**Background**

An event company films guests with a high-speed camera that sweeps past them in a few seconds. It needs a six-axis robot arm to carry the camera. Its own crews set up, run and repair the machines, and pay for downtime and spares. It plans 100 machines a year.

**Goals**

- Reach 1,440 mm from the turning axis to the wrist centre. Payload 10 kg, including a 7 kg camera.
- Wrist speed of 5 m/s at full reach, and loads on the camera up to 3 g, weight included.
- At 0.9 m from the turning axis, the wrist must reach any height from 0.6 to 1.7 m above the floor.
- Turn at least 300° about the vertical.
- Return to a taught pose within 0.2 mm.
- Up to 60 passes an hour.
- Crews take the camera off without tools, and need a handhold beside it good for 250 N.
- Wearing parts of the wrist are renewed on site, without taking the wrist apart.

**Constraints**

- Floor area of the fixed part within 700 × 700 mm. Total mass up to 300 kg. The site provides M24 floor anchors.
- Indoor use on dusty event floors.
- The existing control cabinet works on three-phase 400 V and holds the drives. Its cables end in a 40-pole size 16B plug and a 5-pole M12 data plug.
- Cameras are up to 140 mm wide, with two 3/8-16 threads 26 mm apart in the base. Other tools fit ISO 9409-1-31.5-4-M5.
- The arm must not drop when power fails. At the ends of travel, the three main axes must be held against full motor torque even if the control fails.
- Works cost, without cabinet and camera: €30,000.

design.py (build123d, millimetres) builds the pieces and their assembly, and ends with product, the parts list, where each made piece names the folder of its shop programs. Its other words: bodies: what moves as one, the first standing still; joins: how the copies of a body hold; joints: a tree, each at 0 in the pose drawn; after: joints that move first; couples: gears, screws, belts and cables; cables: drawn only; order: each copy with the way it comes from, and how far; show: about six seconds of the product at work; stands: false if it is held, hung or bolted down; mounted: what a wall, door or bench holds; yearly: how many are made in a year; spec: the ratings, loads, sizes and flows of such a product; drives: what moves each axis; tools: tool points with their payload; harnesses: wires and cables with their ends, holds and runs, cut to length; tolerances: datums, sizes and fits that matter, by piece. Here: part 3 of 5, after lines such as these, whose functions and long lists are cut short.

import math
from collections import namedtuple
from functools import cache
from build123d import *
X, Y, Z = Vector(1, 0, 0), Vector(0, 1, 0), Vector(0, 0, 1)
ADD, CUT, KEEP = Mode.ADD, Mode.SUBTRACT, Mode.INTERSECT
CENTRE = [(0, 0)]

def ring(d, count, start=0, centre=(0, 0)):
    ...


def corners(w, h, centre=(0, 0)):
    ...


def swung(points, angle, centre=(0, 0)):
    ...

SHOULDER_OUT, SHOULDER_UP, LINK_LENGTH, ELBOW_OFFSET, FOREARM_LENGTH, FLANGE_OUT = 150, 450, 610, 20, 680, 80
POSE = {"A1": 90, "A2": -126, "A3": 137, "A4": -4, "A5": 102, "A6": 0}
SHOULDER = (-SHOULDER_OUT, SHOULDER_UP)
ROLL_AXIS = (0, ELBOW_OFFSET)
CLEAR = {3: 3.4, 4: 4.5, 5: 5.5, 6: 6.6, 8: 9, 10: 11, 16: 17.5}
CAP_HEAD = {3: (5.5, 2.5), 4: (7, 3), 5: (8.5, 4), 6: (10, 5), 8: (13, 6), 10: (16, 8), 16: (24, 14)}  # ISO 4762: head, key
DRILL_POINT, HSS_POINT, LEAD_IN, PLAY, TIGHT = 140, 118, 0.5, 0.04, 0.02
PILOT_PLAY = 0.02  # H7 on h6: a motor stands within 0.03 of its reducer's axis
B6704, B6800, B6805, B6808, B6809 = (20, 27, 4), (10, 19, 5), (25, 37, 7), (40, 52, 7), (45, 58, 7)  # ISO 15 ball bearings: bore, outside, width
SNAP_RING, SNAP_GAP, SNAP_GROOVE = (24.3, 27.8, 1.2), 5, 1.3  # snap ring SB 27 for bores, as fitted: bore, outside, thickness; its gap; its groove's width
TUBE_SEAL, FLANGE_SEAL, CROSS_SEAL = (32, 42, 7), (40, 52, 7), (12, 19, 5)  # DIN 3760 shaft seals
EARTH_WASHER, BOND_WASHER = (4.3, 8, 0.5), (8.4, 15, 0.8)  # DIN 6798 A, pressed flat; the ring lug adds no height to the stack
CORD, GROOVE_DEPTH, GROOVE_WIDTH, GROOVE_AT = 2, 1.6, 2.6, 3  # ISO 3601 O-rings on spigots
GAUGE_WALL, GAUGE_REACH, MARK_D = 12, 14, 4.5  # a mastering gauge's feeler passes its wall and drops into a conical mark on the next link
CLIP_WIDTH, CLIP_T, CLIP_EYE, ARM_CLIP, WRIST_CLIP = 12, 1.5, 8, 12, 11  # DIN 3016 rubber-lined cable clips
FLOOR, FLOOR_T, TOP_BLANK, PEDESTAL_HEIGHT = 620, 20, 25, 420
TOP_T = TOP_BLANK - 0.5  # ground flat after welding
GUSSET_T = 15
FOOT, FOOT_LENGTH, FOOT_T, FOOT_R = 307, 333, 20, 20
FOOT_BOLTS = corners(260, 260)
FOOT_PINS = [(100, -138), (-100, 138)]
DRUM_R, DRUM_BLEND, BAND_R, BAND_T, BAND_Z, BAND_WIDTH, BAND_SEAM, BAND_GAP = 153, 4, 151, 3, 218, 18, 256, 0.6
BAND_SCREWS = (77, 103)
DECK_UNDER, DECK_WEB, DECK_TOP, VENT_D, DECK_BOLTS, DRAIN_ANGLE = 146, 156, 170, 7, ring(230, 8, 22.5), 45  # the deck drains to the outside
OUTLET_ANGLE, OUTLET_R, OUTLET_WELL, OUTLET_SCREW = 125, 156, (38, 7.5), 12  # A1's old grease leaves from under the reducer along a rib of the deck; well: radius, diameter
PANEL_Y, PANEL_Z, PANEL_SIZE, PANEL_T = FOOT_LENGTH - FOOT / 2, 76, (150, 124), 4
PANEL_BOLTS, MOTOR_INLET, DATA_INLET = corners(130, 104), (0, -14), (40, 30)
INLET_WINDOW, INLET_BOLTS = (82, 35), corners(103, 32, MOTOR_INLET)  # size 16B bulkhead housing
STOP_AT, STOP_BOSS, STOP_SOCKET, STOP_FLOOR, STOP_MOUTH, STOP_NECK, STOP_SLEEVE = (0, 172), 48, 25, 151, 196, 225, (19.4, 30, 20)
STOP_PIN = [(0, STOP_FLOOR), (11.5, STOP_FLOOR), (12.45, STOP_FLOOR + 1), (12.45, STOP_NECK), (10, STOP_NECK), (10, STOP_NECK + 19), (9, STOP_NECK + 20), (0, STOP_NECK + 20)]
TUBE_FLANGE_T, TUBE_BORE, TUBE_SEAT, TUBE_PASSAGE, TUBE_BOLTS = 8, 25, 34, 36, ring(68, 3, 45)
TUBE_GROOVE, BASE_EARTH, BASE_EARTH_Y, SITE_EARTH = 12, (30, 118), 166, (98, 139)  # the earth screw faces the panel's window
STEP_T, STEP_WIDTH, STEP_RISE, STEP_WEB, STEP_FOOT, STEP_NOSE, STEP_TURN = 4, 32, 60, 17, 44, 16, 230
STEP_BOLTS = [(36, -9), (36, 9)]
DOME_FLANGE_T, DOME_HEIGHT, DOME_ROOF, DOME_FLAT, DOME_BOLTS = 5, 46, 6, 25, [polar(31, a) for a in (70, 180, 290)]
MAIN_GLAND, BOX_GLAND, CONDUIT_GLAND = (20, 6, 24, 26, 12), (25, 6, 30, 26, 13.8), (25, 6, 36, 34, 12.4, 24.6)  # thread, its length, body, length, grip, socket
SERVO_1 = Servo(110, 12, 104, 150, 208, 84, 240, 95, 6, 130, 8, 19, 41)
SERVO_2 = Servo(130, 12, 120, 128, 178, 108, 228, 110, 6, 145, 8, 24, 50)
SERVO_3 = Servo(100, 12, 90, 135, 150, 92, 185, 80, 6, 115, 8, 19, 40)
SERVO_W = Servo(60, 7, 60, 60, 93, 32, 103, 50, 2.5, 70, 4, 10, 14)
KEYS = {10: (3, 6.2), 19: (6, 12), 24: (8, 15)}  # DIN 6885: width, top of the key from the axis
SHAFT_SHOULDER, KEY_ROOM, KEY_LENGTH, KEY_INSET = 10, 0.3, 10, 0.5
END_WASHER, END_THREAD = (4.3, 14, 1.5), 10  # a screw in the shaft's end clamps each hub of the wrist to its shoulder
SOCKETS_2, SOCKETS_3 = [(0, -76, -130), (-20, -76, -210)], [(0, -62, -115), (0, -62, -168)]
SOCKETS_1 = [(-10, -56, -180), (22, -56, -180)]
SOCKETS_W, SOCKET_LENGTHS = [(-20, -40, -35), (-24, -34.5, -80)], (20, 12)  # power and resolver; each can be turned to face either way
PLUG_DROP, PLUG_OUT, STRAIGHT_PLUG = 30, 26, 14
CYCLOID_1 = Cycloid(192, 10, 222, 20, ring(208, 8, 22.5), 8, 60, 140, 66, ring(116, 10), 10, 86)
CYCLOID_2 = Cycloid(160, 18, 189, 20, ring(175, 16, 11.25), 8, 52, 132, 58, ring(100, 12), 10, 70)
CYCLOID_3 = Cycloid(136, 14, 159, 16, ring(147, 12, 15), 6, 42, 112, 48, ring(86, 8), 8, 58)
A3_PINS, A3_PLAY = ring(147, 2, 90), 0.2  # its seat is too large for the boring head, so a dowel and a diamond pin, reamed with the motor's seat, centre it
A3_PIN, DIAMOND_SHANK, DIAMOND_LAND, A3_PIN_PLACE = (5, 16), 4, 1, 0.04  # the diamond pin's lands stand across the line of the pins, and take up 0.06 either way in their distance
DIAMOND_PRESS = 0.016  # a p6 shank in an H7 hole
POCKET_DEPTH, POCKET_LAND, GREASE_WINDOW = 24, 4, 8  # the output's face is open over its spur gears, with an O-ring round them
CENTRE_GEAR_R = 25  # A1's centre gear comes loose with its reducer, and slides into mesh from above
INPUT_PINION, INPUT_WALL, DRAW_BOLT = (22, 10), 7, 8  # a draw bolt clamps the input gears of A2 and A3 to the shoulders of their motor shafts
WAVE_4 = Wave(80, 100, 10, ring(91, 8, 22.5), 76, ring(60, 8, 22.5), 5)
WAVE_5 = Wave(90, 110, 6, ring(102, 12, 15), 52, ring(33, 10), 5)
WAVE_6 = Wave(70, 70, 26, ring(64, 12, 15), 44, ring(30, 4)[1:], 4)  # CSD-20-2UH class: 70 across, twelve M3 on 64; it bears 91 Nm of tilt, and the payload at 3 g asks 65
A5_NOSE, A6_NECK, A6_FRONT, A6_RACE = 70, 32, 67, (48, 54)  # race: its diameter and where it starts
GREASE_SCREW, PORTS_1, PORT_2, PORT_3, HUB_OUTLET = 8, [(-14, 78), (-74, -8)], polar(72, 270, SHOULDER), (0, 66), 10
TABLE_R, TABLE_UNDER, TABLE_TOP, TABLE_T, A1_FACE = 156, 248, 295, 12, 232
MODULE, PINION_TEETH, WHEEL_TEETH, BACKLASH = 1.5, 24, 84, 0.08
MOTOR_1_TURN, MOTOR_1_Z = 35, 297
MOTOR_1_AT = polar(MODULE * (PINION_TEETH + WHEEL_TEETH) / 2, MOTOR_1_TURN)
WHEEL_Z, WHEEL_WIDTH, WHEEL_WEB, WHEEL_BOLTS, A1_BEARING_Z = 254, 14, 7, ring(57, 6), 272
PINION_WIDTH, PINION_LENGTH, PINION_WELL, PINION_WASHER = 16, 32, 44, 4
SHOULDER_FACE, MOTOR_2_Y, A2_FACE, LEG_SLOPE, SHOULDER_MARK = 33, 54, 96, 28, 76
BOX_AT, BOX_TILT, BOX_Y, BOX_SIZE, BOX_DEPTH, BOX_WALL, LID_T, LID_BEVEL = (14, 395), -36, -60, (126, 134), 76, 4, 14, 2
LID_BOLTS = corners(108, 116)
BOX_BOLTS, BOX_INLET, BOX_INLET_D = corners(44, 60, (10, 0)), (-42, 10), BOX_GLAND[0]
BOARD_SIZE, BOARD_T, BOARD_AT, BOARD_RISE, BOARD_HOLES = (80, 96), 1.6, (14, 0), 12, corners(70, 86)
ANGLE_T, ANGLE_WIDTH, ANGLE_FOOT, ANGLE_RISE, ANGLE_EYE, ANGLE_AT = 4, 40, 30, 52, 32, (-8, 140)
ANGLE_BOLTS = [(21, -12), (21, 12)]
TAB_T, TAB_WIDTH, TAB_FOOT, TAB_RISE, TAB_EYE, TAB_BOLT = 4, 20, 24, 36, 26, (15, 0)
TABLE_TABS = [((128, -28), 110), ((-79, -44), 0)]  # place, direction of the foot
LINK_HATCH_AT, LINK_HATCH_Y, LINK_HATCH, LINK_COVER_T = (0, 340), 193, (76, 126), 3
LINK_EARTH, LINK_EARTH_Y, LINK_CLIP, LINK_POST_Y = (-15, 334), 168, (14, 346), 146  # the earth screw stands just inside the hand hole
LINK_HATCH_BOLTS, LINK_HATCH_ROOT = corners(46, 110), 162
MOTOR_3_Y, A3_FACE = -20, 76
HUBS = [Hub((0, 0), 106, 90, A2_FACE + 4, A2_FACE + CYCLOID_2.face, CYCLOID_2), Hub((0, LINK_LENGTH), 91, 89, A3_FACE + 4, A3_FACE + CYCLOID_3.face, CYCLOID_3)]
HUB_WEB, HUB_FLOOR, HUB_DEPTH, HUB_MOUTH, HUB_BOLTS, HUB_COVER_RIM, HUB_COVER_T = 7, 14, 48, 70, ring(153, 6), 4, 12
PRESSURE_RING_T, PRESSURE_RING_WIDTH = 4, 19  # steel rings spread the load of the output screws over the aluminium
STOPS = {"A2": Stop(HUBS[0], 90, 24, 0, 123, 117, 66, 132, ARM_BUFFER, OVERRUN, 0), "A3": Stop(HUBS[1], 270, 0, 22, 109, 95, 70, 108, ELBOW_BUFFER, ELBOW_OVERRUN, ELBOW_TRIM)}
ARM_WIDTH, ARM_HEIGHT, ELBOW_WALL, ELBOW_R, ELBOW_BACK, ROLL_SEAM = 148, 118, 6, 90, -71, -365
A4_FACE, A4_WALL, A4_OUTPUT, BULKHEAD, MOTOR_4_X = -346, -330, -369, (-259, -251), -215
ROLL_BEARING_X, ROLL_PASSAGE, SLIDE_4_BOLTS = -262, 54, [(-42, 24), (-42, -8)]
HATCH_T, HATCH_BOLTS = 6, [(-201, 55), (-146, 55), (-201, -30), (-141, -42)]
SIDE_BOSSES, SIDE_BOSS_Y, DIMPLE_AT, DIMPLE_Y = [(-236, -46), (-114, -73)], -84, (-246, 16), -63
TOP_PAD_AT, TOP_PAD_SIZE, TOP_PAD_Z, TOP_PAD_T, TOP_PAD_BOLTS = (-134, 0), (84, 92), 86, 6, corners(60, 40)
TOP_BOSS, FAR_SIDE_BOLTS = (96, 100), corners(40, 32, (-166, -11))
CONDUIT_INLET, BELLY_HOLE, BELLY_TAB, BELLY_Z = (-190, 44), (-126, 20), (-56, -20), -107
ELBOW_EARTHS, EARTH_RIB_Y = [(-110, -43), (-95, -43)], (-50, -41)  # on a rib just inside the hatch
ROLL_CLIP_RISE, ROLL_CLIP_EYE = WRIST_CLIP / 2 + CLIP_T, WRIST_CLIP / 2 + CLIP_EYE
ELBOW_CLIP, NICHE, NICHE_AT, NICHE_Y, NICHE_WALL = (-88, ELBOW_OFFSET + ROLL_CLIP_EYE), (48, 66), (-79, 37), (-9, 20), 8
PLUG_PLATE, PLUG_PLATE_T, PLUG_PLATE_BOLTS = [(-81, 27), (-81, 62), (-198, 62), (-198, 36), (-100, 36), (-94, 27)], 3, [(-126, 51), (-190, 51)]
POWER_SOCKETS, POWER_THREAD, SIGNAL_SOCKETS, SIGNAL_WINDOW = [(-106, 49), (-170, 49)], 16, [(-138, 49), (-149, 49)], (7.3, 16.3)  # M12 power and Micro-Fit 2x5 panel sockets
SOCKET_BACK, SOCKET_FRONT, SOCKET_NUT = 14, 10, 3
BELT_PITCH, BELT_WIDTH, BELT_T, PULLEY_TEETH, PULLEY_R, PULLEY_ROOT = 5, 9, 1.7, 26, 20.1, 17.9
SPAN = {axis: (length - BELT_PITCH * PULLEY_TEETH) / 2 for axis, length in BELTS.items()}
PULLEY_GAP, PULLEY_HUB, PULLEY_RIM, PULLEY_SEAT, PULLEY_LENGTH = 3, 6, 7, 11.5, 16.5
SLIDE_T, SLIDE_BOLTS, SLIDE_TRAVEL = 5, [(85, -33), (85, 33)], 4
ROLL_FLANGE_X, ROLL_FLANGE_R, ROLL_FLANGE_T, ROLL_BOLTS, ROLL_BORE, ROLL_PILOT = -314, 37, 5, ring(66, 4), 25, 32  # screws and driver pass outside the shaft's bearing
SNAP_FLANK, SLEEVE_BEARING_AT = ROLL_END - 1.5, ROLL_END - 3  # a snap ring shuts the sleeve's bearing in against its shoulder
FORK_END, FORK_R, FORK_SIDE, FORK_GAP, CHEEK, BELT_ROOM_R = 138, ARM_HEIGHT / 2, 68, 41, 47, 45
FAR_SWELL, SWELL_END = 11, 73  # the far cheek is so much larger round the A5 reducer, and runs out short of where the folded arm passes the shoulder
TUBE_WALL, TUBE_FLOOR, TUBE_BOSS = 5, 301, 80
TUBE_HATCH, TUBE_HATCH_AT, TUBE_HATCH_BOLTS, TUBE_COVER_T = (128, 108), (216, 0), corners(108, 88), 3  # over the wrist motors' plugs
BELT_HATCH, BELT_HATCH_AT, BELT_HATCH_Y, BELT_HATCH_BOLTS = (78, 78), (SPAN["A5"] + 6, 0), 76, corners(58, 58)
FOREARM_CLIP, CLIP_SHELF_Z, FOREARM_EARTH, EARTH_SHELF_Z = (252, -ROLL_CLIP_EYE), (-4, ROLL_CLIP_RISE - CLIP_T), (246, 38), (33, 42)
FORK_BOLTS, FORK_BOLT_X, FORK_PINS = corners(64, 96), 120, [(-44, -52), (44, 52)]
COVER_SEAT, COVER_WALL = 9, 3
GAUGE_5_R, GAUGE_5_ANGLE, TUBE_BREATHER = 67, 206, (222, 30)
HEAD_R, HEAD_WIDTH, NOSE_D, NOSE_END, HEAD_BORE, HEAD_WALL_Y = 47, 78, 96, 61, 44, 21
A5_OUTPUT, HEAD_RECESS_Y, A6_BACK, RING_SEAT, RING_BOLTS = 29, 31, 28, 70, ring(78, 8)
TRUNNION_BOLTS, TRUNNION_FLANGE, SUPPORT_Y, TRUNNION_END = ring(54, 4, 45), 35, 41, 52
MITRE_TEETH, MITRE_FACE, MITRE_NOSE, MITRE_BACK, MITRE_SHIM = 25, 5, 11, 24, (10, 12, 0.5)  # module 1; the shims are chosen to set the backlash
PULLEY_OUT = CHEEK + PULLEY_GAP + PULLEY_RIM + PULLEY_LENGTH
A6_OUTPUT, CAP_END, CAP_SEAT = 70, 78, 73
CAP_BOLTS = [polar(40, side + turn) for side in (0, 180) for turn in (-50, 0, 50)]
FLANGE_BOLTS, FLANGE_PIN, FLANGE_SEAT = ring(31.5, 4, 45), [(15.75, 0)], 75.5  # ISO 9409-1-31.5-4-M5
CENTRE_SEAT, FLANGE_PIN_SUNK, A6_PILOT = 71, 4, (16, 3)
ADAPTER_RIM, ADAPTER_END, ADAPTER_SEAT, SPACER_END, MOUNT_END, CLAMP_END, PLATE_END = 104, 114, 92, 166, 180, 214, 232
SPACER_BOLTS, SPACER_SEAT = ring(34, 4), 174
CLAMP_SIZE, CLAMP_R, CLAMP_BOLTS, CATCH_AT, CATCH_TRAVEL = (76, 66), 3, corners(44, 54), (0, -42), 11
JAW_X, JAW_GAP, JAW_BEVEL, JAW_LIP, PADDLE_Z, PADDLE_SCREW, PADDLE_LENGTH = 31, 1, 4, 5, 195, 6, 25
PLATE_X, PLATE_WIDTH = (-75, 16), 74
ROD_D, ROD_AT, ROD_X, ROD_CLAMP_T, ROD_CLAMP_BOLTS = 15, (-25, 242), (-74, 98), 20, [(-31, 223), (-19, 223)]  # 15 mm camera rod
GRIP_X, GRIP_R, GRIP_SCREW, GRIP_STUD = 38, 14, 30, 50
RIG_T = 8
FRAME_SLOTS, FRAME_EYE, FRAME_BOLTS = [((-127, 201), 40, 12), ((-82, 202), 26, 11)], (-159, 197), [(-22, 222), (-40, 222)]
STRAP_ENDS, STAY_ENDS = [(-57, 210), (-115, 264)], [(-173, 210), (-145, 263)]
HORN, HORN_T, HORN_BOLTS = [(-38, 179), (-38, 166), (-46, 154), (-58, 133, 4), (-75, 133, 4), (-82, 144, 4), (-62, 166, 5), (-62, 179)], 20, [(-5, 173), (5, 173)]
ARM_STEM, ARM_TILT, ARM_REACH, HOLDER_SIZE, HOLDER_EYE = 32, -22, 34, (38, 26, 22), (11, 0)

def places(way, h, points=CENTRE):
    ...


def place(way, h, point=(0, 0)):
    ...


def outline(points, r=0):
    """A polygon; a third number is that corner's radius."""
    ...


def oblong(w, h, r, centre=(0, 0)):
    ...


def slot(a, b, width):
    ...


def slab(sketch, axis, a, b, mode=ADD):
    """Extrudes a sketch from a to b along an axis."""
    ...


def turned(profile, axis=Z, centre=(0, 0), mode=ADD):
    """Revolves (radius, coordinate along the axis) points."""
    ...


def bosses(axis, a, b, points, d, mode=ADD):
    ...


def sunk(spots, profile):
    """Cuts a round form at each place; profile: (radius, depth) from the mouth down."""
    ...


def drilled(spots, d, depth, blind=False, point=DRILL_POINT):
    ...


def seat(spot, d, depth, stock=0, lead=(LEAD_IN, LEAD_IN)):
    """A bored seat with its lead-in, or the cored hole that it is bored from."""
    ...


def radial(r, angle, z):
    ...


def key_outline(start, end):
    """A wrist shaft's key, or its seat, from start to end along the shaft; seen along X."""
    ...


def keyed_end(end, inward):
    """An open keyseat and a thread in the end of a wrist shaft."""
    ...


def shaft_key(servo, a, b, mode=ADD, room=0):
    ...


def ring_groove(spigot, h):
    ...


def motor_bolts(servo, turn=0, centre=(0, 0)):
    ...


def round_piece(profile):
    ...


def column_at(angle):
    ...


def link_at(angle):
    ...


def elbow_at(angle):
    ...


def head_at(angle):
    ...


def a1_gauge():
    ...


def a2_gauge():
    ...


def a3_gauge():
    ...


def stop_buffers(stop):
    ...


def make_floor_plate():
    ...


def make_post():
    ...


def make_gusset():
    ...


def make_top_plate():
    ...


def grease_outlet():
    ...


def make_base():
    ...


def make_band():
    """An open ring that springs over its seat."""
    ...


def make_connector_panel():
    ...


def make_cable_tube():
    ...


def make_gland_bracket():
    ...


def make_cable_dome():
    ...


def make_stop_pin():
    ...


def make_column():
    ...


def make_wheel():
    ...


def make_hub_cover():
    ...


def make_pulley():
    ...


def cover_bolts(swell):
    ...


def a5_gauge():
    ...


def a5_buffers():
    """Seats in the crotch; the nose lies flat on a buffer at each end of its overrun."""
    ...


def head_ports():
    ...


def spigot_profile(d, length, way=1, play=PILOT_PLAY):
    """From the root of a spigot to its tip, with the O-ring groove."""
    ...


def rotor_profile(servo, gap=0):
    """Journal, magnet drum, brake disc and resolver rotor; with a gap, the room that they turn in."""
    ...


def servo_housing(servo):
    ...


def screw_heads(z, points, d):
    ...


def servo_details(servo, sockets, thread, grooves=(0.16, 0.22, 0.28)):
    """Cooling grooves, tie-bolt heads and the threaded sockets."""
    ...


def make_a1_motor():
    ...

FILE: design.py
def make_a2_motor():
    power, signal = SOCKETS_2
    with BuildPart() as motor:
        bosses(Z, -SERVO_2.shield - 16, -SERVO_2.shield, CENTRE, SERVO_2.body - 2)
        slab(outline([(36, -38), (-2, signal[1], 4), (-40, signal[1], 4), (-44, -28)]), Z, 3 - SERVO_2.length, -SERVO_2.shield - 8)
        slab(oblong(56, 70, 5, (power[0], power[2])), Y, power[1], -50)
        servo_housing(SERVO_2)
        servo_details(SERVO_2, SOCKETS_2, 20)
        lugs = ring(SERVO_2.body - 2, 3, 90)
        bosses(Z, -SERVO_2.shield - 16, -SERVO_2.shield - 6, lugs, 11)
        screw_heads(-SERVO_2.shield - 16, lugs, 7)
        screw_heads(-SERVO_2.flange, corners(124, 76) + corners(76, 124), 5)
        for x in (-30, 30):
            slab(outline([(56, -30), (66, -34, 2), (66, -112), (74, -118, 2), (74, -140, 2), (56, -146)]), X, x - 2, x + 2)
        bosses(X, -40, 40, [(67, -129)], 8, CUT)
        slab(slot((0, -10), (0, 10), 3), Z, -SERVO_2.length, 1.5 - SERVO_2.length, CUT)
    return motor.part


def make_a3_motor():
    with BuildPart() as motor:
        slab(oblong(44, 84, 5, (0, -140)), Y, SOCKETS_3[0][1], -36)
        turned([(0, -36), (11, -36), (11, -54), (7, -56), (7, -64), (4, -72), (0, -72)], X, (0, -171))
        servo_housing(SERVO_3)
        servo_details(SERVO_3, SOCKETS_3, 12, grooves=())
        turned(corners(1.5, 2, (SERVO_3.cap / 2 - 5, 1.5 - SERVO_3.length)), mode=CUT)
        turned(corners(1.5, 1, (SERVO_3.cap / 2, 9 - SERVO_3.length)), mode=CUT)
        bosses(X, SERVO_3.body / 2 - 2, SERVO_3.body / 2 + 2, [(-24, -122)], 7)
        slab(Pos(-24, -122) * hexagon(3), X, SERVO_3.body / 2, SERVO_3.body / 2 + 2, CUT)
        slab(oblong(10, 18, 1, (-33, 0)), Z, -SERVO_3.length - 6, 2 - SERVO_3.length)
    return motor.part


def make_wrist_motor():
    with BuildPart() as motor:
        servo_housing(SERVO_W)
        for (x, y, z), length, width in zip(SOCKETS_W, SOCKET_LENGTHS, (14, 20)):
            slab(oblong(length, width, 0, (x, z)), Y, y - 4, -27)
        x, y, z = SOCKETS_W[0]
        bosses(X, x - SOCKET_LENGTHS[0] / 2, x + SOCKET_LENGTHS[0] / 2, [(y, z)], 18)
        bosses(Z, -SERVO_W.shield, -SERVO_W.flange, motor_bolts(SERVO_W), CAP_HEAD[SERVO_W.screw][0] + 3, CUT)
    return motor.part


def make_rotor(servo):
    r, inside = servo.shaft / 2 - 0.01, rotor_profile(servo)
    shoulder, inset, m, depth = (PULLEY_GAP, KEY_INSET, 4, END_THREAD) if servo == SERVO_W else (SHAFT_SHOULDER, 3, DRAW_BOLT, 20)
    with BuildPart() as rotor:
        turned([(0, servo.reach), (r - LEAD_IN, servo.reach), (r, servo.reach - LEAD_IN), (r, shoulder), (inside[0][0], shoulder), *inside])
        shaft_key(servo, shoulder + inset, servo.reach - inset)
        drilled(places(Z, servo.reach), m, depth)
    return rotor.part


def race_profile(boss, a, b, gap=0):
    """The main bearing between a reducer's output and its case, from a up to b."""
    r, rim = boss / 2 + gap, (b - a) / 5
    return [(r, a), (r, a + rim - gap), (1.08 * boss / 2 + gap, a + rim - gap), (1.08 * boss / 2 + gap, b - rim + gap), (r, b - rim + gap), (r, b)]


def output_profile(boss, back, case, face):
    r = (boss - PLAY) / 2
    return [*race_profile(boss - PLAY, back, case)[:-1], (r, face - LEAD_IN), (r - LEAD_IN, face)]


def make_cycloid_case(gear, play=PILOT_PLAY):
    r = gear.spigot / 2
    with BuildPart() as case:
        turned([*spigot_profile(gear.spigot, gear.pilot, -1, play), *race_profile(gear.boss, -gear.pilot, gear.case, PLAY), (r - 2, gear.case), (r, gear.case - 2),
                (r, gear.thick), (gear.flange / 2, gear.thick), (gear.flange / 2, 0)])
        drilled(places(Z, gear.thick, gear.bolts), CLEAR[gear.screw], gear.thick)
    return case.part


def make_a3_case():
    with BuildPart() as case:
        add(make_cycloid_case(CYCLOID_3, A3_PLAY))
        drilled(places(Z, CYCLOID_3.thick, A3_PINS), A3_PIN[0] + PILOT_PLAY, CYCLOID_3.thick)
    return case.part


def input_stem(r, a, b, gap=0):
    """An input's stem from a to b, with the gear or cam on it."""
    return [(r + gap, a), (r + gap, b - 8 - gap), (r + 5 + gap, b - 8 - gap), (r + 5 + gap, b + gap)]


def output_seal(gear):
    """The size of the O-ring in an output's face, as the spigot that the same ring would fit."""
    return gear.pocket + 2 * POCKET_LAND + 2 * GROOVE_DEPTH


def cycloid_output(gear, inside):
    """inside: its bore, from the face backward."""
    turned([*output_profile(gear.boss, -gear.pilot, gear.case, gear.face), *inside])
    turned(corners(GROOVE_WIDTH, 2 * GROOVE_DEPTH, (gear.pocket / 2 + POCKET_LAND + CORD / 2, gear.face)), mode=CUT)
    drilled(places(Z, gear.face, ring(gear.pocket - GREASE_WINDOW - 2, 3)), GREASE_WINDOW, gear.face + gear.pilot)
    drilled(places(Z, gear.face, gear.out_bolts), gear.out_screw, 20)


def make_hollow_output():
    gear, end = CYCLOID_1, CYCLOID_1.face - POCKET_DEPTH
    pocket = [(gear.pocket / 2, gear.face), (gear.pocket / 2, gear.face - 8), (26, gear.face - 8), (26, gear.face)]
    with BuildPart() as output:
        cycloid_output(gear, [*pocket, (TUBE_SEAT / 2, gear.face), (TUBE_SEAT / 2, end + PLAY), (CENTRE_GEAR_R + PLAY, end + PLAY), (CENTRE_GEAR_R + PLAY, -gear.pilot)])
    return output.part


def make_cycloid_output(gear, servo):
    end, mesh, passage = gear.face - POCKET_DEPTH, INPUT_PINION[0] / 2 + PLAY, servo.shaft / 2 + INPUT_WALL + 1
    with BuildPart() as output:
        cycloid_output(gear, [(gear.pocket / 2, gear.face), (gear.pocket / 2, end), (mesh, end), (mesh, end - INPUT_PINION[1]), (passage, end - INPUT_PINION[1]), (passage, -gear.pilot)])
    return output.part


def make_hollow_input():
    """The A1 reducer's centre gear, with a flange for the wheel and a journal for the steady bearing."""
    wheel, bearing, end = A1_FACE - WHEEL_Z, A1_FACE - A1_BEARING_Z, CYCLOID_1.face - POCKET_DEPTH
    with BuildPart() as sleeve:
        turned([(17.5, bearing - 7), (19.5, bearing - 7), (20, bearing - 6.5), (20, bearing), (21.5, bearing), (21.98, bearing + 0.5), (21.98, wheel), (35, wheel), (35, wheel + 10),
                (CENTRE_GEAR_R, wheel + 10), (CENTRE_GEAR_R, end - LEAD_IN), (CENTRE_GEAR_R - LEAD_IN, end), (17.5, end)])
        drilled(places(-Z, wheel, WHEEL_BOLTS), 5, 10)
    return sleeve.part


def make_input_gear(gear, servo, motor_face):
    """A reducer's input gear, bored and keyed for the motor and drilled for the draw bolt; motor_face is measured from the case's seat."""
    mouth, floor, end = motor_face + SHAFT_SHOULDER, motor_face + servo.reach + 2, gear.face - POCKET_DEPTH
    hub, pinion = servo.shaft / 2 + INPUT_WALL, INPUT_PINION[0] / 2
    with BuildPart() as shaft:
        turned([(0, mouth), (hub, mouth), (hub, floor + 5), (pinion, floor + 11), (pinion, end), (0, end)])
        drilled(places(Z, end), CLEAR[DRAW_BOLT], end - floor)
        seat(place(-Z, mouth), servo.shaft, floor - mouth)
        shaft_key(servo, mouth, floor, CUT, KEY_ROOM)
    return shaft.part


def make_wave_case(wave, back, flange, front):
    """The case of a strain-wave unit: a body from back to front, and a flange that starts at flange."""
    r = (wave.body - PLAY) / 2
    with BuildPart() as case:
        turned([(0, back), (r - LEAD_IN, back), (r, back + LEAD_IN), (r, front - LEAD_IN), (r - LEAD_IN, front), (0, front)])
        bosses(Z, flange, flange + wave.thick, CENTRE, wave.flange)
        turned([(0, back), *race_profile(wave.boss - 6, back, front, PLAY), (0, front)], mode=CUT)
        drilled(places(-Z, flange, wave.bolts), CLEAR[4], wave.thick)
    return case.part

def make_wave_output(wave, back, front, face, stem, bore=0):
    r, end = (wave.boss - PLAY) / 2, back + 12
    with BuildPart() as output:
        turned([*race_profile(wave.boss - 6, back, front)[:-1], (wave.boss / 2 - 3, front + 0.5), (r, front + 0.5), (r, face - LEAD_IN), (r - LEAD_IN, face), (bore / 2, face),
                (bore / 2, end + PLAY), *input_stem(stem, back, end, PLAY)[::-1]])
        drilled(places(Z, face, wave.out_bolts), wave.out_screw, 2 * wave.out_screw + 2)
    return output.part


def make_a5_case(back, front):
    """Its nose, which holds only the flexspline's cup and the bearing, is stepped down where it enters the head."""
    with BuildPart() as case:
        add(make_wave_case(WAVE_5, back, back, front))
        turned([(A5_NOSE / 2, -FORK_GAP), (WAVE_5.flange, -FORK_GAP), (WAVE_5.flange, front), (A5_NOSE / 2, front)], mode=CUT)
    return case.part


def make_a6_case(cup):
    r, back = (WAVE_6.body - PILOT_PLAY) / 2, A6_FRONT - WAVE_6.thick
    with BuildPart() as case:
        turned([(0, A6_BACK), (A6_NECK / 2, A6_BACK), (A6_NECK / 2, back), (r - LEAD_IN, back), (r, back + LEAD_IN), (r, A6_FRONT - LEAD_IN), (r - LEAD_IN, A6_FRONT), (0, A6_FRONT)])
        turned([(0, A6_BACK), (6.2 + PLAY, A6_BACK), (6.2 + PLAY, cup - 1), (A6_RACE[0] / 2 + PLAY, cup - 1), *race_profile(*A6_RACE, A6_FRONT, PLAY)[1:], (0, A6_FRONT)], mode=CUT)
        ring_groove(WAVE_6.body, NOSE_END - GROOVE_AT)
        drilled(places(Z, A6_FRONT, WAVE_6.bolts), 3, 7)
    return case.part


def make_a6_output(cup):
    r = WAVE_6.boss / 2
    with BuildPart() as output:
        turned([(A6_RACE[0] / 2, cup), *race_profile(*A6_RACE, A6_FRONT)[1:-1], (A6_RACE[0] / 2, A6_FRONT - 0.5), (r, A6_FRONT - 0.5), (r, A6_OUTPUT), (0, A6_OUTPUT),
                (0, cup + 12 + PLAY), *input_stem(6.2, cup, cup + 12, PLAY)[::-1]])
        drilled(places(Z, A6_OUTPUT, WAVE_6.out_bolts), WAVE_6.out_screw, 10)
        seat(place(Z, A6_OUTPUT), *A6_PILOT)
        drilled(places(Z, A6_OUTPUT - A6_PILOT[1]), 5, 10)
        drilled(places(Z, A6_OUTPUT, FLANGE_PIN), 5 + PLAY, FLANGE_PIN_SUNK + 1)
    return output.part


def make_a4_input():
    flange, back = -ROLL_FLANGE_X, -ROLL_FLANGE_X + 10
    with BuildPart() as cam:
        turned([(ROLL_BORE / 2, flange), (ROLL_FLANGE_R, flange), (ROLL_FLANGE_R, back - 1), *input_stem(17, back - 1, back + 12), (ROLL_BORE / 2, back + 12)])
        drilled(places(-Z, flange, ROLL_BOLTS), 4, 9)
        seat(place(-Z, flange), ROLL_PILOT, 4)
    return cam.part


def make_wave_input(tip, shoulder, back):
    with BuildPart() as cam:
        turned([(0, tip), (4.5, tip), (4.99, tip + 0.5), (4.99, shoulder), *input_stem(6.2, shoulder, back + 12), (0, back + 12)])
        keyed_end(tip, 1)
    return cam.part


def make_mitre_gear():
    """Module 1, with the apex of the pitch cone at the origin and a tooth on +X."""
    pitch, k, back = MITRE_TEETH / 2, math.sqrt(0.5), MITRE_BACK - MITRE_SHIM[2]
    toe = 1 - MITRE_FACE * k / pitch
    gap = [(-1.25, 0.45), (0, 0.88), (1.2, 1.5)]  # above the pitch cone, half width
    heel = [Vector(pitch + h * k, side * w, pitch - h * k) for side in (1, -1) for h, w in gap[::side]]
    with BuildPart() as space:
        loft([Face(Wire.make_polygon([p * f for p in heel])) for f in (toe - 0.1, 1.05)], ruled=True)
    with BuildPart() as gear:
        turned([(5, MITRE_NOSE), (toe * (pitch - 2 * k), MITRE_NOSE), (toe * (pitch + k), toe * (pitch - k)), (pitch + k, pitch - k), (10, 15), (10, back), (5, back)])
        with Locations(*[Rot(0, 0, 360 * (n + 0.5) / MITRE_TEETH) for n in range(MITRE_TEETH)]):
            add(space.part, mode=CUT)
        shaft_key(SERVO_W, MITRE_NOSE, back, CUT, KEY_ROOM)
    return gear.part


def make_belt(axis):
    with BuildPart() as belt:  # the teeth are left off
        slab(slot((0, 0), (SPAN[axis], 0), 2 * (PULLEY_R + BELT_T)), Z, -BELT_WIDTH / 2, BELT_WIDTH / 2)
        slab(slot((0, 0), (SPAN[axis], 0), 2 * PULLEY_R + PLAY), Z, -BELT_WIDTH, BELT_WIDTH, CUT)
    return belt.part


def annulus(bore, outside, width):
    return round_piece([(bore / 2, 0), (outside / 2, 0), (outside / 2, width), (bore / 2, width)])


def make_inner_ring(size):
    bore, outside, width = size
    return annulus(bore, bore + 0.32 * (outside - bore), width)


def make_outer_ring(size):
    bore, outside, width = size
    return annulus(bore + 0.32 * (outside - bore) + 0.06, outside, width)


def make_snap_ring():
    bore, outside, t = SNAP_RING
    with BuildPart() as clip:
        turned([(bore / 2, 0), (outside / 2, 0), (outside / 2, t), (bore / 2, t)])
        slab(oblong(outside / 2, SNAP_GAP, 0, (outside / 2, 0)), Z, 0, t, CUT)
    return clip.part


def make_shaft_seal(size):
    r, outer, width = size[0] / 2, size[1] / 2, size[2]
    return round_piece([(outer, 0), (outer, width), (r + 0.5, width), (r - 0.15, 2), (r + 0.5, 1), (r + 1.6, 1), (r + 1.6, width - 2), (outer - 1.5, width - 2), (outer - 1.5, 0)])


def make_o_ring(spigot):
    with BuildPart() as seal:
        Torus(spigot / 2 - GROOVE_DEPTH + CORD / 2, CORD / 2)
    return seal.part


def hexagon(across_flats):
    return outline(ring(across_flats / math.cos(math.radians(30)), 6))


@cache
def make_screw(m, length):
    head, key = CAP_HEAD[m]
    with BuildPart() as screw:
        turned([(0, -length), (0.4 * m, -length), (m / 2, 0.1 * m - length), (m / 2, 0), (head / 2, 0), (head / 2, 0.9 * m), (0.45 * head, m), (0, m)])
        slab(hexagon(key), Z, 0.45 * m, m, CUT)
    return screw.part


def make_dowel(d, length):
    r, lead = d / 2, d / 10
    return round_piece([(0, 0), (r - 0.4, 0), (r, lead), (r, length - lead), (r - 0.4, length), (0, length)])


def make_diamond_pin(d, length):
    """Pressed in up to its head, which is relieved to two lands on X."""
    shank, land = (DIAMOND_SHANK + DIAMOND_PRESS) / 2, DIAMOND_LAND / 2
    half = [(d / 2, land), (0, land + d / 2 * math.tan(math.radians(30))), (-d / 2, land)]
    with BuildPart() as pin:
        turned([(0, 0), (shank - 0.4, 0), (shank, LEAD_IN), (shank, length / 2), (d / 2, length / 2), (d / 2, length - 1), (d / 2 - 0.4, length), (0, length)])
        slab(oblong(2 * d, 2 * d, 0) - outline(half + [(-u, -v) for u, v in half]), Z, length / 2, length, CUT)
    return pin.part


def make_key():
    """Placed by the face of its hub."""
    width, top = KEYS[SERVO_W.shaft]
    with BuildPart() as key:
        slab(key_outline(-2 * KEY_INSET, -2 * KEY_INSET - KEY_LENGTH), X, top - width, top)
    return key.part


def make_stud_buffer(d, height, m, stud):
    return round_piece([(0, -stud), (m / 2, -stud), (m / 2, 0), (d / 2, 0), (d / 2, height, d / 10), (0, height)])


def clip_centre(d):
    return -d / 2 - CLIP_EYE, d / 2 + CLIP_T


def make_cable_clip(d):
    """Placed by its screw; the bundle runs along Y."""
    centre = clip_centre(d)
    with BuildPart() as clip:
        slab(outline([(centre[0], -CLIP_WIDTH / 2), (6, -CLIP_WIDTH / 2, 4), (6, CLIP_WIDTH / 2, 4), (centre[0], CLIP_WIDTH / 2)]), Z, 0, CLIP_T)
        bosses(Y, -CLIP_WIDTH / 2, CLIP_WIDTH / 2, [centre], d + 2 * CLIP_T)
        bosses(Y, -CLIP_WIDTH, CLIP_WIDTH, [centre], d, CUT)
        drilled(places(Z, CLIP_T), 5.3, CLIP_T)
    return clip.part


def make_grease_screw(m=GREASE_SCREW):
    with BuildPart() as screw:
        turned([(0, -m), (m / 2, -m), (m / 2, 0), (0.75 * m, 0), (0.75 * m, 3, 0.5), (0, 3)])
        slab(hexagon(m / 2), Z, -1, 3, CUT)
    return screw.part


def make_gland(m, thread, body, length, bore, socket=0):
    """bore grips the bundle; socket takes the end of a conduit."""
    mouth = [(socket / 2, 0), (socket / 2, 8), (bore / 2, 12), (bore / 2, 18)] if socket else [(bore / 2, 0), (bore / 2, 8)]
    with BuildPart() as gland:
        turned([(0, -thread), (m / 2, -thread), (m / 2, 5), (body / 2, 5), (body / 2, length, 3), (0, length)])
        slab(hexagon(body - 1), Z, 0, 4)
        sunk(places(Z, length), [*mouth, (m / 2 - 2, mouth[-1][1] + 4), (m / 2 - 2, length + thread), (0, length + thread)])
    return gland.part


def make_angled_plug():
    with BuildPart() as plug:
        slab(oblong(29, 29, 4), Z, 0, 12)
        bosses(Z, 12, 14, corners(21.5, 21.5), 4.5)
        turned([(0, 12), (12, 12), (12, 40), (7, 42), (7, 45), (0, 45)])
        turned([(0, 0), (10, 0), (10, 14), (11.5, 14), (11.5, 21), (7, PLUG_OUT), (0, PLUG_OUT)], X, (0, PLUG_DROP))
        drilled(places(-Z, 0), 20, 9)
    return plug.part


def make_straight_plug():
    return round_piece([(6, 0), (9, 0), (9, 10), (5, STRAIGHT_PLUG), (0, STRAIGHT_PLUG), (0, 9), (6, 9)])


def make_motor_inlet():
    with BuildPart() as inlet:
        slab(oblong(113, 43, 4), Z, 0, 4)
        slab(oblong(93, 43, 5), Z, 4, 29)
        slab(oblong(85, 35, 3), Z, 10, 29, CUT)
        slab(oblong(INLET_WINDOW[0] - 8, INLET_WINDOW[1] - 1, 3), Z, -12, 0)
        drilled(places(Z, 4, [(u - MOTOR_INLET[0], v - MOTOR_INLET[1]) for u, v in INLET_BOLTS]), CLEAR[4], 4)
    return inlet.part


def make_data_inlet():
    with BuildPart() as inlet:
        turned([(0, -10), (6, -10), (6, 16), (4.5, 16), (4.5, 6), (0, 6)])
        slab(hexagon(17), Z, 0, 4)
    return inlet.part


def make_wrist_socket():
    r = POWER_THREAD / 2
    return round_piece([(0, -SOCKET_BACK), (r + 1, -SOCKET_BACK), (r + 1, 0), (r, 0), (r, SOCKET_FRONT), (0, SOCKET_FRONT)])


def make_socket_nut():
    with BuildPart() as nut:
        slab(hexagon(19), Z, 0, SOCKET_NUT)
        drilled(places(Z, SOCKET_NUT), POWER_THREAD, SOCKET_NUT)
    return nut.part


def make_board_spacer():
    with BuildPart() as spacer:
        slab(hexagon(5.5), Z, 0, BOARD_RISE)
        bosses(Z, -5, 0, CENTRE, 3)
        drilled(places(Z, BOARD_RISE), 3, 8)
    return spacer.part


def make_gauge_cartridge():
    """Its sprung feeler is drawn at rest; the dial gauge presses it out"""
    with BuildPart() as gauge:
        turned([(0, 1 - GAUGE_REACH), (1, 2 - GAUGE_REACH), (1, -8), (3, -8), (3, 0), (4.5, 0), (4.5, 13, 1.5), (0, 13)])
        slab(hexagon(10), Z, 0, 6)
    return gauge.part


def make_breather():
    with BuildPart() as breather:
        turned([(0, -5), (3, -5), (3, 0), (4.5, 0), (4.5, 9, 1.5), (0, 9)])
        slab(hexagon(11), Z, 0, 4)
        drilled(places(-Z, -5), 3, 12)
        bosses(X, -5, 5, [(0, 5.5)], 1.5, CUT)
    return breather.part


def make_thumb_screw(length):
    with BuildPart() as screw:
        turned([(0, -length), (2.5, -length), (2.5, 0), (8, 0), (8, 4, 1), (6, 4), (6, 11), (9, 11, 1), (9, 20, 1.5), (0, 20)])
        slab(hexagon(6), Z, 15, 20, CUT)
    return screw.part


def make_wing_screw(length, neck):
    with BuildPart() as screw:
        turned([(0, -length), (2, -length), (2.5, 0.5 - length), (2.5, 0), (6, 0), (6, neck + 6), (0, neck + 6)])
        slab(outline([(-9, neck), (9, neck), (12, neck + 20), (-12, neck + 20)], 3), Y, -4, 4)
    return screw.part


def make_paddle():
    r = PADDLE_SCREW / 2
    with BuildPart() as screw:
        turned([(0, -PADDLE_LENGTH), (r - 0.6, -PADDLE_LENGTH), (r, 0.6 - PADDLE_LENGTH), (r, 0), (5, 0), (8, 1), (8, 3), (0, 3)])
        slab(oblong(24, 10, 1.5), Z, 3, 27)
    return screw.part


def make_catch():
    return round_piece([(0, -10), (3, -10), (3, 0), (8, 0), (8, 17, 2), (4.95, 17), (4.95, 1), (0, 1)])


def make_catch_pin():
    return round_piece([(0, 1 + CATCH_TRAVEL), (4.9, 1 + CATCH_TRAVEL), (4.9, 32, 2), (0, 32)])


def arm_head():
    return Pos(0, 0, ARM_STEM) * Rot(0, ARM_TILT, 0) * Pos(0, 0, ARM_REACH)


def make_accessory_arm():
    with BuildPart() as arm:
        turned([(0, -5), (2.5, -5), (2.5, 0), (8, 0), (8, 20, 2), (5, 22), (5, ARM_STEM), (0, ARM_STEM)])
        bosses(Y, -9, 9, [(0, ARM_STEM)], 19)
        with Locations(arm_head()):
            add(round_piece([(0, -ARM_REACH), (5.5, -ARM_REACH), (5.5, -10), (8, -10), (8, 0), (0, 0)]))
        drilled([arm_head()], 5, 11)
    return arm.part


# ================================================================ where the links stand
BASE = Pos(0, 0, PEDESTAL_HEIGHT)
COLUMN = BASE * column_at(POSE["A1"])
LINK = COLUMN * link_at(POSE["A2"])
ELBOW = LINK * elbow_at(POSE["A3"])
FOREARM = ELBOW * Pos(-FOREARM_LENGTH, 0, ELBOW_OFFSET) * Rot(POSE["A4"], 0, 0)
HEAD = FOREARM * head_at(POSE["A5"])
TOOL = HEAD * Rot(0, 0, POSE["A6"])
FLIP, HALF_TURN = Rot(180, 0, 0), Rot(0, 0, 180)

PANEL = BASE * place(Y, PANEL_Y, (0, PANEL_Z)) * HALF_TURN
GEAR_1 = COLUMN * Rot(0, 0, MOTOR_1_TURN) * place(-Z, A1_FACE)
GEAR_2 = COLUMN * place(Y, A2_FACE, SHOULDER)
GEAR_3 = ELBOW * place(Y, A3_FACE)
GEAR_4 = ELBOW * place(-X, 0, ROLL_AXIS)
GEAR_5 = FOREARM * place(-Y, 0)
WHEEL_AT = COLUMN * Rot(0, 0, MOTOR_1_TURN) * Pos(0, 0, WHEEL_Z)
MOTOR_1 = COLUMN * place(-Z, MOTOR_1_Z, MOTOR_1_AT) * Rot(0, 0, 90 - MOTOR_1_TURN)
ROTOR_1 = MOTOR_1 * Rot(0, 0, 180 / PINION_TEETH)
PINION_AT = ROTOR_1 * Pos(0, 0, SHAFT_SHOULDER + PINION_LENGTH)
MOTOR_2 = COLUMN * place(Y, MOTOR_2_Y, SHOULDER) * HALF_TURN
MOTOR_3 = ELBOW * place(Y, MOTOR_3_Y) * HALF_TURN
MOTOR_4 = ELBOW * place(-X, MOTOR_4_X, (0, ELBOW_OFFSET - SPAN["A4"])) * Rot(0, 0, -90)
MOTOR_5 = FOREARM * place(Y, CHEEK, (SPAN["A5"], 0))
MOTOR_6 = FOREARM * place(-Y, -CHEEK, (SPAN["A6"], 0)) * HALF_TURN
WRIST_MOTORS = [MOTOR_4, MOTOR_5, MOTOR_6]
CROSS = HEAD * place(-Y, 0)
BELT_PLANE = PULLEY_GAP + (PULLEY_RIM + PULLEY_LENGTH) / 2
PULLEYS = [motor * Pos(0, 0, PULLEY_GAP) for motor in WRIST_MOTORS] + [GEAR_5 * Pos(0, 0, -PULLEY_OUT), CROSS * Pos(0, 0, PULLEY_OUT) * FLIP]
ROLL_BEARING = ELBOW * place(X, ROLL_BEARING_X, ROLL_AXIS)
SLEEVE_BEARING = ELBOW * place(-X, ROLL_FLANGE_X + SLEEVE_BEARING_AT, ROLL_AXIS)
INPUT_6 = HEAD * Rot(0, 0, 180 / MITRE_TEETH)
MITRES = [CROSS, INPUT_6]
HUB_ENDS = [hub * place(Z, PULLEY_SEAT) for hub in PULLEYS[:3]] + [hub * place(-Z, 0) for hub in PULLEYS[3:]] + [hub * place(-Z, MITRE_NOSE) for hub in MITRES]
HUB_BODIES = ["A4 rotor", "A5 rotor", "A6 rotor", "A5 input", "cross shaft", "cross shaft", "A6 input"]
BOX = COLUMN * place(-Y, BOX_Y, BOX_AT) * Rot(0, 0, BOX_TILT)
BOARD = BOX * Pos(*BOARD_AT, BOX_WALL + 2 + BOARD_RISE) * HALF_TURN
STEP = BASE * Rot(0, 0, STEP_TURN) * place(-Z, DECK_UNDER - TUBE_FLANGE_T)
DOME = COLUMN * Rot(0, 0, MOTOR_1_TURN) * Pos(0, 0, TABLE_TOP)
MAIN_GLANDS, BOX_GLAND_AT = [STEP * Pos(0, 0, STEP_RISE), DOME * Pos(0, 0, DOME_HEIGHT)], BOX * place(-Z, 0, BOX_INLET)
ANGLE = COLUMN * Pos(*ANGLE_AT, TABLE_TOP) * Rot(0, 0, -90)
LINK_COVER = LINK * place(Y, LINK_HATCH_Y, LINK_HATCH_AT)
HUB_COVERS = [LINK * place(Y, hub.face + HUB_DEPTH, hub.at) for hub in HUBS]
FITTINGS = [ANGLE * place(-X, 0, (0, ANGLE_EYE)), *[cover * Pos(0, 0, HUB_COVER_T) for cover in HUB_COVERS], ELBOW * place(Y, A3_FACE, CONDUIT_INLET)]
PLATE = ELBOW * place(-Y, ROLL_CLIP_RISE + PLUG_PLATE_T)
WRIST_SOCKETS = [PLATE * Pos(*point) for point in POWER_SOCKETS]
CLIPS = [LINK * place(Y, LINK_POST_Y, LINK_CLIP), PLATE * Pos(*ELBOW_CLIP, PLUG_PLATE_T) * Rot(0, 0, 90), FOREARM * Pos(*FOREARM_CLIP, ROLL_CLIP_RISE) * Rot(0, 0, -90) * FLIP]
OUTPUTS = [GEAR_1, LINK * place(Y, A2_FACE), LINK * place(Y, A3_FACE, HUBS[1].at)]
OUTPUT_SEALS = [output * Pos(0, 0, gear.face - GROOVE_DEPTH + CORD / 2) for output, gear in zip(OUTPUTS, (CYCLOID_1, CYCLOID_2, CYCLOID_3))]
PRESSURE_RINGS = [LINK * place(Y, hub.face + HUB_FLOOR, hub.at) for hub in HUBS]
ARM_BUFFERS, ELBOW_BUFFERS = ([LINK * spot for spot in stop_buffers(stop)] for stop in STOPS.values())
WRIST_BUFFERS = [FOREARM * spot for spot in a5_buffers()]
FOREARM_COVER = FOREARM * Pos(*TUBE_HATCH_AT, FORK_R - TUBE_COVER_T)
BELT_HATCH_SEAT = FOREARM * place(Y, BELT_HATCH_Y, BELT_HATCH_AT)
TABS = [COLUMN * Pos(*at, TABLE_TOP) * Rot(0, 0, turn) for at, turn in TABLE_TABS] + [ELBOW * place(-Z, BELLY_Z, BELLY_TAB) * Rot(0, 0, 90)]
ANGLED_PLUGS = [MOTOR_1 * place(-Y, y, (x, z)) * Rot(0, 0, 90) for x, y, z in SOCKETS_1] + [MOTOR_2 * place(-Y, y, (x, z)) * HALF_TURN for x, y, z in SOCKETS_2]
STRAIGHT_PLUGS = [MOTOR_3 * place(-Y, y, (x, z)) for x, y, z in SOCKETS_3]
GAUGES = [COLUMN * a1_gauge(), COLUMN * a2_gauge(), ELBOW * a3_gauge(), FOREARM * a5_gauge()]
BREATHERS = [ELBOW * place(-Y, DIMPLE_Y, DIMPLE_AT), FOREARM * place(-Z, -FORK_R - 2, TUBE_BREATHER)]
PORTS = [*[COLUMN * spot for spot in places(Z, TABLE_TOP, PORTS_1)], COLUMN * place(-Y, MOTOR_2_Y, PORT_2), *[LINK * place(Y, hub.face + HUB_OUTLET, hub.at) for hub in HUBS],
         ELBOW * place(-Y, MOTOR_3_Y + 3, PORT_3), *[HEAD * spot for spot in head_ports()]]
EARTHS = {"base earth": ("base", BASE * place(Y, BASE_EARTH_Y, BASE_EARTH) * HALF_TURN), "link earth": ("link arm", LINK * place(Y, LINK_EARTH_Y, LINK_EARTH)),
          **{name: ("elbow", ELBOW * place(-Y, EARTH_RIB_Y[0], point) * HALF_TURN) for name, point in zip(("elbow earth", "wrist earth"), ELBOW_EARTHS)},
          "forearm earth": ("forearm", FOREARM * Pos(*FOREARM_EARTH, EARTH_SHELF_Z[1]))}
RIG_SIDE = TOOL * place(-Y, -PLATE_WIDTH / 2)
ACCESSORY = TOOL * place(-Z, ROD_AT[1] - GRIP_R, (GRIP_X + GRIP_STUD, ROD_AT[0]))
ROD_SCREW_LENGTH, HOLDER_SCREW_LENGTH = 8, 30
PADDLE = TOOL * place(X, CLAMP_SIZE[0] / 2, (0, PADDLE_Z)) * Rot(0, 0, 90)

# Cap screws by joint: body, thread, length, and the places of the heads
# Reducers and the flange take class 12.9. All cap screws but the earth screws go in with threadlocker, and covers lie on liquid gasket; neither is drawn
Bolts = namedtuple("Bolts", "body m length spots")


def bolts(body, m, length, frame, way, h, points=CENTRE):
    return Bolts(body, m, length, [frame * spot for spot in places(way, h, points)])


BOLTS = {
    "foot": bolts("base", 16, 45, BASE, Z, FOOT_T + 3, FOOT_BOLTS),
    "A1 output": bolts("base", 10, 35, BASE, -Z, DECK_UNDER, swung(CYCLOID_1.out_bolts, MOTOR_1_TURN)),
    "cable tube": bolts("base", 5, 20, BASE, -Z, DECK_UNDER - TUBE_FLANGE_T, TUBE_BOLTS),
    "lower bracket": bolts("base", 5, 10, STEP, Z, STEP_T, STEP_BOLTS),
    "band start": bolts("base", 4, 10, BASE * radial(BAND_R, BAND_SCREWS[0], BAND_Z + 7), Z, BAND_T),
    "band end": bolts("base", 4, 10, BASE * radial(BAND_R, BAND_SCREWS[1], BAND_Z + 7), Z, BAND_T),
    "stop pin": bolts("base", 6, 12, BASE, Y, STOP_AT[1] + STOP_PIN[2][0] + 12, [(0, STOP_FLOOR + 15)]),
    "deck blanking": bolts("base", 6, 8, BASE, -Z, DECK_WEB, DECK_BOLTS),
    "site earth": bolts("base", 8, 12, BASE, Z, FOOT_T + BOND_WASHER[2], [SITE_EARTH]),
    "panel": bolts("base", 5, 12, PANEL, Z, PANEL_T, PANEL_BOLTS),
    "inlet": bolts("base", 4, 8, PANEL, Z, PANEL_T + 4, INLET_BOLTS),
    **{name: bolts(body, 4, 8, spot, Z, EARTH_WASHER[2]) for name, (body, spot) in EARTHS.items()},
    "wheel": bolts("A1 input", 5, 16, WHEEL_AT, Z, WHEEL_WEB, WHEEL_BOLTS),
    "pinion": bolts("A1 rotor", 8, 20, PINION_AT, Z, PINION_WASHER),
    "A1 case": bolts("column", 8, 35, GEAR_1, Z, CYCLOID_1.thick, CYCLOID_1.bolts),
    "A1 motor": bolts("column", 8, 25, MOTOR_1, -Z, -SERVO_1.flange, motor_bolts(SERVO_1)),
    "A2 case": bolts("column", 8, 35, GEAR_2, Z, CYCLOID_2.thick, CYCLOID_2.bolts),
    "A2 motor": bolts("column", 8, 25, MOTOR_2, -Z, -SERVO_2.flange, motor_bolts(SERVO_2)),
    "A2 input": bolts("A2 rotor", DRAW_BOLT, 40, GEAR_2, Z, CYCLOID_2.face - POCKET_DEPTH),
    "dome": bolts("column", 5, 12, DOME, Z, DOME_FLANGE_T, DOME_BOLTS),
    "conduit bracket": bolts("column", 5, 12, ANGLE, Z, ANGLE_T, ANGLE_BOLTS),
    "rear tab": bolts("column", 5, 12, TABS[0], Z, TAB_T, [TAB_BOLT]),
    "front tab": bolts("column", 5, 12, TABS[1], Z, TAB_T, [TAB_BOLT]),
    "box": bolts("column", 5, 16, BOX, Z, BOX_WALL + 2, BOX_BOLTS),
    "board": bolts("column", 3, 8, BOARD, Z, BOARD_T, BOARD_HOLES),
    "lid": bolts("column", 5, 20, BOX, Z, BOX_DEPTH + LID_T - 4, LID_BOLTS),

    "A2 output": bolts("link arm", 10, 35, PRESSURE_RINGS[0], Z, PRESSURE_RING_T, CYCLOID_2.out_bolts),
    "A3 output": bolts("link arm", 8, 35, PRESSURE_RINGS[1], Z, PRESSURE_RING_T, CYCLOID_3.out_bolts),
    "lower hub": bolts("link arm", 4, 12, HUB_COVERS[0], Z, HUB_COVER_RIM, HUB_BOLTS),
    "upper hub": bolts("link arm", 4, 12, HUB_COVERS[1], Z, HUB_COVER_RIM, HUB_BOLTS),
    "link cover": bolts("link arm", 4, 12, LINK_COVER, Z, LINK_COVER_T, LINK_HATCH_BOLTS),
    "link clip": bolts("link arm", 5, 12, CLIPS[0], Z, CLIP_T),
    "A3 case": bolts("elbow", 6, 30, GEAR_3, Z, CYCLOID_3.thick, CYCLOID_3.bolts),
    "A3 motor": bolts("elbow", 8, 25, MOTOR_3, -Z, -SERVO_3.flange, motor_bolts(SERVO_3)),
    "A3 input": bolts("A3 rotor", DRAW_BOLT, 90, GEAR_3, Z, CYCLOID_3.face - POCKET_DEPTH),
    "A4 case": bolts("elbow", 4, 20, GEAR_4, Z, WAVE_4.thick - A4_FACE, WAVE_4.bolts),
    "A4 motor": bolts("elbow", 4, 12, MOTOR_4, -Z, -SERVO_W.flange, motor_bolts(SERVO_W)),
    "A4 slide": bolts("elbow", 6, 16, ELBOW, X, MOTOR_4_X, SLIDE_4_BOLTS),
    "hatch": bolts("elbow", 4, 10, ELBOW, -Y, 4 - ARM_WIDTH / 2, HATCH_BOLTS),
    "load plate": bolts("elbow", 5, 16, ELBOW, Z, TOP_PAD_Z + TOP_PAD_T, swung(TOP_PAD_BOLTS, 0, TOP_PAD_AT)),
    "blanking": bolts("elbow", 6, 8, ELBOW, Y, ARM_WIDTH / 2, FAR_SIDE_BOLTS),
    "belly tab": bolts("elbow", 5, 12, TABS[2], Z, TAB_T, [TAB_BOLT]),
    "plug plate": bolts("elbow", 5, 12, PLATE, Z, PLUG_PLATE_T, PLUG_PLATE_BOLTS),
    "elbow clip": bolts("elbow", 5, 10, CLIPS[1], Z, CLIP_T),
    "forearm clip": bolts("forearm", 5, 10, CLIPS[2], -Z, 0),
    "belt hatch": bolts("forearm", 4, 10, BELT_HATCH_SEAT, Z, TUBE_COVER_T, BELT_HATCH_BOLTS),
    "forearm cover": bolts("forearm", 4, 10, FOREARM_COVER, Z, TUBE_COVER_T, TUBE_HATCH_BOLTS),
    **{f"hub {n}": bolts(body, 4, 10, end, Z, END_WASHER[2]) for n, (body, end) in enumerate(zip(HUB_BODIES, HUB_ENDS), 1)},
    "roll shaft": bolts("A4 input", 4, 12, GEAR_4, -Z, -ROLL_FLANGE_X - ROLL_FLANGE_T, ROLL_BOLTS),
    "A4 output": bolts("forearm", 5, 20, FOREARM, -X, TUBE_FLOOR, WAVE_4.out_bolts),
    "fork": bolts("forearm", 6, 30, FOREARM, -X, FORK_BOLT_X, FORK_BOLTS),
    "A5 motor": bolts("forearm", 4, 12, MOTOR_5, -Z, -SERVO_W.flange, motor_bolts(SERVO_W)),
    "A6 motor": bolts("forearm", 4, 12, MOTOR_6, -Z, -SERVO_W.flange, motor_bolts(SERVO_W)),
    "A5 slide": bolts("forearm", 6, 16, FOREARM, Y, CHEEK + SLIDE_T, SLIDE_BOLTS),
    "A6 slide": bolts("forearm", 6, 16, FOREARM, -Y, -CHEEK - SLIDE_T, SLIDE_BOLTS),
    "A5 case": bolts("forearm", 4, 12, FOREARM, Y, CHEEK + WAVE_5.thick, WAVE_5.bolts),
    "bearing ring": bolts("forearm", 4, 12, FOREARM, -Y, -CHEEK - WAVE_5.thick, RING_BOLTS),
    "near cover": bolts("forearm", 4, 16, FOREARM, -Y, -FORK_SIDE - COVER_SEAT, cover_bolts(0)),
    "far cover": bolts("forearm", 4, 16, FOREARM, Y, FORK_SIDE + COVER_SEAT, cover_bolts(FAR_SWELL)),
    "A5 output": bolts("head", 5, 16, HEAD, -Y, HEAD_WALL_Y, WAVE_5.out_bolts),
    "trunnion": bolts("head", 4, 12, CROSS, Z, TRUNNION_FLANGE, TRUNNION_BOLTS),
    "A6 case": bolts("head", 3, 12, HEAD, Z, CAP_SEAT, WAVE_6.bolts),
    "nose cap": bolts("head", 4, 20, HEAD, Z, CAP_SEAT, CAP_BOLTS),
    "flange": bolts("tool", 4, 12, TOOL, Z, FLANGE_SEAT, WAVE_6.out_bolts),
    "flange centre": bolts("tool", 5, 12, TOOL, Z, CENTRE_SEAT),
    "adapter": bolts("tool", 5, 20, TOOL, Z, ADAPTER_SEAT, FLANGE_BOLTS),
    "spacer": bolts("tool", 5, 70, TOOL, Z, SPACER_SEAT, SPACER_BOLTS),
    "clamp": bolts("tool", 5, 25, TOOL, -Z, SPACER_END, CLAMP_BOLTS),
    "horn": bolts("tool", 4, 30, TOOL, -X, HORN[-1][0], HORN_BOLTS),
    "rod clamp": bolts("tool", 4, 30, TOOL, X, PLATE_X[1] + ROD_CLAMP_T, ROD_CLAMP_BOLTS),
    "rod": bolts("tool", 5, 10, TOOL, -Y, ROD_AT[0] - ROD_D / 2 - 10, [(PLATE_X[1] + ROD_CLAMP_T / 2, ROD_AT[1])]),
    "near frame": bolts("tool", 5, 16, RIG_SIDE, Z, RIG_T, FRAME_BOLTS),
    "far frame": bolts("tool", 5, 16, TOOL, Y, PLATE_WIDTH / 2 + RIG_T, FRAME_BOLTS),
    "straps": bolts("tool", 5, 16, RIG_SIDE, Z, 2 * RIG_T, [STRAP_ENDS[0], STAY_ENDS[0]]),
    "cheese plate": bolts("tool", 5, 16, RIG_SIDE, Z, 2 * RIG_T, [STAY_ENDS[1]]),
}


def cap_screws(m, length):
    return [spot * make_screw(m, length) for group in BOLTS.values() if (group.m, group.length) == (m, length) for spot in group.spots]


if __name__ == "__main__":
    gusset, pulley, hub_cover = make_gusset(), make_pulley(), make_hub_cover()
    wrist_motor, wrist_rotor, mitre_gear = make_wrist_motor(), make_rotor(SERVO_W), make_mitre_gear()
    a4_back, a4_front, a5_back, a5_front = 10 - ROLL_FLANGE_X, -ROLL_SEAM - 3, -CHEEK - WAVE_5.thick, -A5_OUTPUT - 4
    a6_cup = A6_FRONT - WAVE_6.thick + 3
    assembly = Compound(children=[
        Location() * make_floor_plate(),  # Floor plate-1
        Pos(0, 0, FLOOR_T) * make_post(),  # Post-1
        *[Rot(0, 0, a) * place(-Y, GUSSET_T / 2, (0, FLOOR_T)) * gusset for a in range(45, 360, 90)],  # Gusset
        Pos(0, 0, PEDESTAL_HEIGHT - TOP_T) * make_top_plate(),  # Top plate-1
        *[BASE * spot * make_dowel(10, 30) for spot in places(Z, -20, FOOT_PINS)],  # Foot dowel
        BASE * make_base(),  # Base-1
        *[BASE * spot * annulus(17, 30, 3) for spot in places(Z, FOOT_T, FOOT_BOLTS)],  # Foot washer
        BASE * Pos(0, 0, BAND_Z) * make_band(),  # Band-1
        BASE * Pos(*STOP_AT) * make_stop_pin(),  # Stop pin-1
        BASE * Pos(*STOP_AT, STOP_NECK) * annulus(*STOP_SLEEVE),  # Stop buffer-1
        BASE * Pos(*SITE_EARTH, FOOT_T) * annulus(*BOND_WASHER),  # Site earth washer-1
        BASE * grease_outlet() * make_grease_screw(OUTLET_SCREW),  # Drain screw-1
        PANEL * make_connector_panel(),  # Connector panel-1
        PANEL * Pos(*MOTOR_INLET, PANEL_T) * make_motor_inlet(),  # Motor inlet-1
        PANEL * Pos(*DATA_INLET, PANEL_T) * make_data_inlet(),  # Data inlet-1
        BASE * Pos(0, 0, DECK_UNDER) * make_cable_tube(),  # Cable tube-1
        BASE * Pos(0, 0, DECK_UNDER + TUBE_GROOVE) * make_o_ring(TUBE_SEAT),  # Cable tube O-ring-1
        STEP * make_gland_bracket(),  # Gland bracket-1
        DOME * make_cable_dome(),  # Cable dome-1
        *[spot * make_gland(*MAIN_GLAND) for spot in MAIN_GLANDS],  # Main gland
        BOX_GLAND_AT * make_gland(*BOX_GLAND),  # Box gland-1
        GEAR_1 * make_cycloid_case(CYCLOID_1),  # A1 reducer case-1
        OUTPUTS[0] * make_hollow_output(),  # A1 reducer output-1
        OUTPUT_SEALS[0] * make_o_ring(output_seal(CYCLOID_1)),  # A1 output O-ring-1
        GEAR_1 * make_hollow_input(),  # A1 reducer input-1
        GEAR_1 * Pos(0, 0, -GROOVE_AT) * make_o_ring(CYCLOID_1.spigot),  # A1 reducer O-ring-1
        WHEEL_AT * make_wheel(),  # Wheel-1
        COLUMN * Pos(0, 0, A1_BEARING_Z) * make_inner_ring(B6808),  # Bearing 6808 inner-1
        COLUMN * Pos(0, 0, A1_BEARING_Z) * make_outer_ring(B6808),  # Bearing 6808 outer-1
        COLUMN * make_column(),  # Column-1
        COLUMN * Pos(0, 0, TABLE_TOP - TUBE_SEAL[2]) * make_shaft_seal(TUBE_SEAL),  # Tube seal-1
        MOTOR_1 * make_a1_motor(),  # A1 motor-1
        ROTOR_1 * make_rotor(SERVO_1),  # A1 rotor-1
        MOTOR_1 * Pos(0, 0, GROOVE_AT) * make_o_ring(SERVO_1.spigot),  # A1 motor O-ring-1
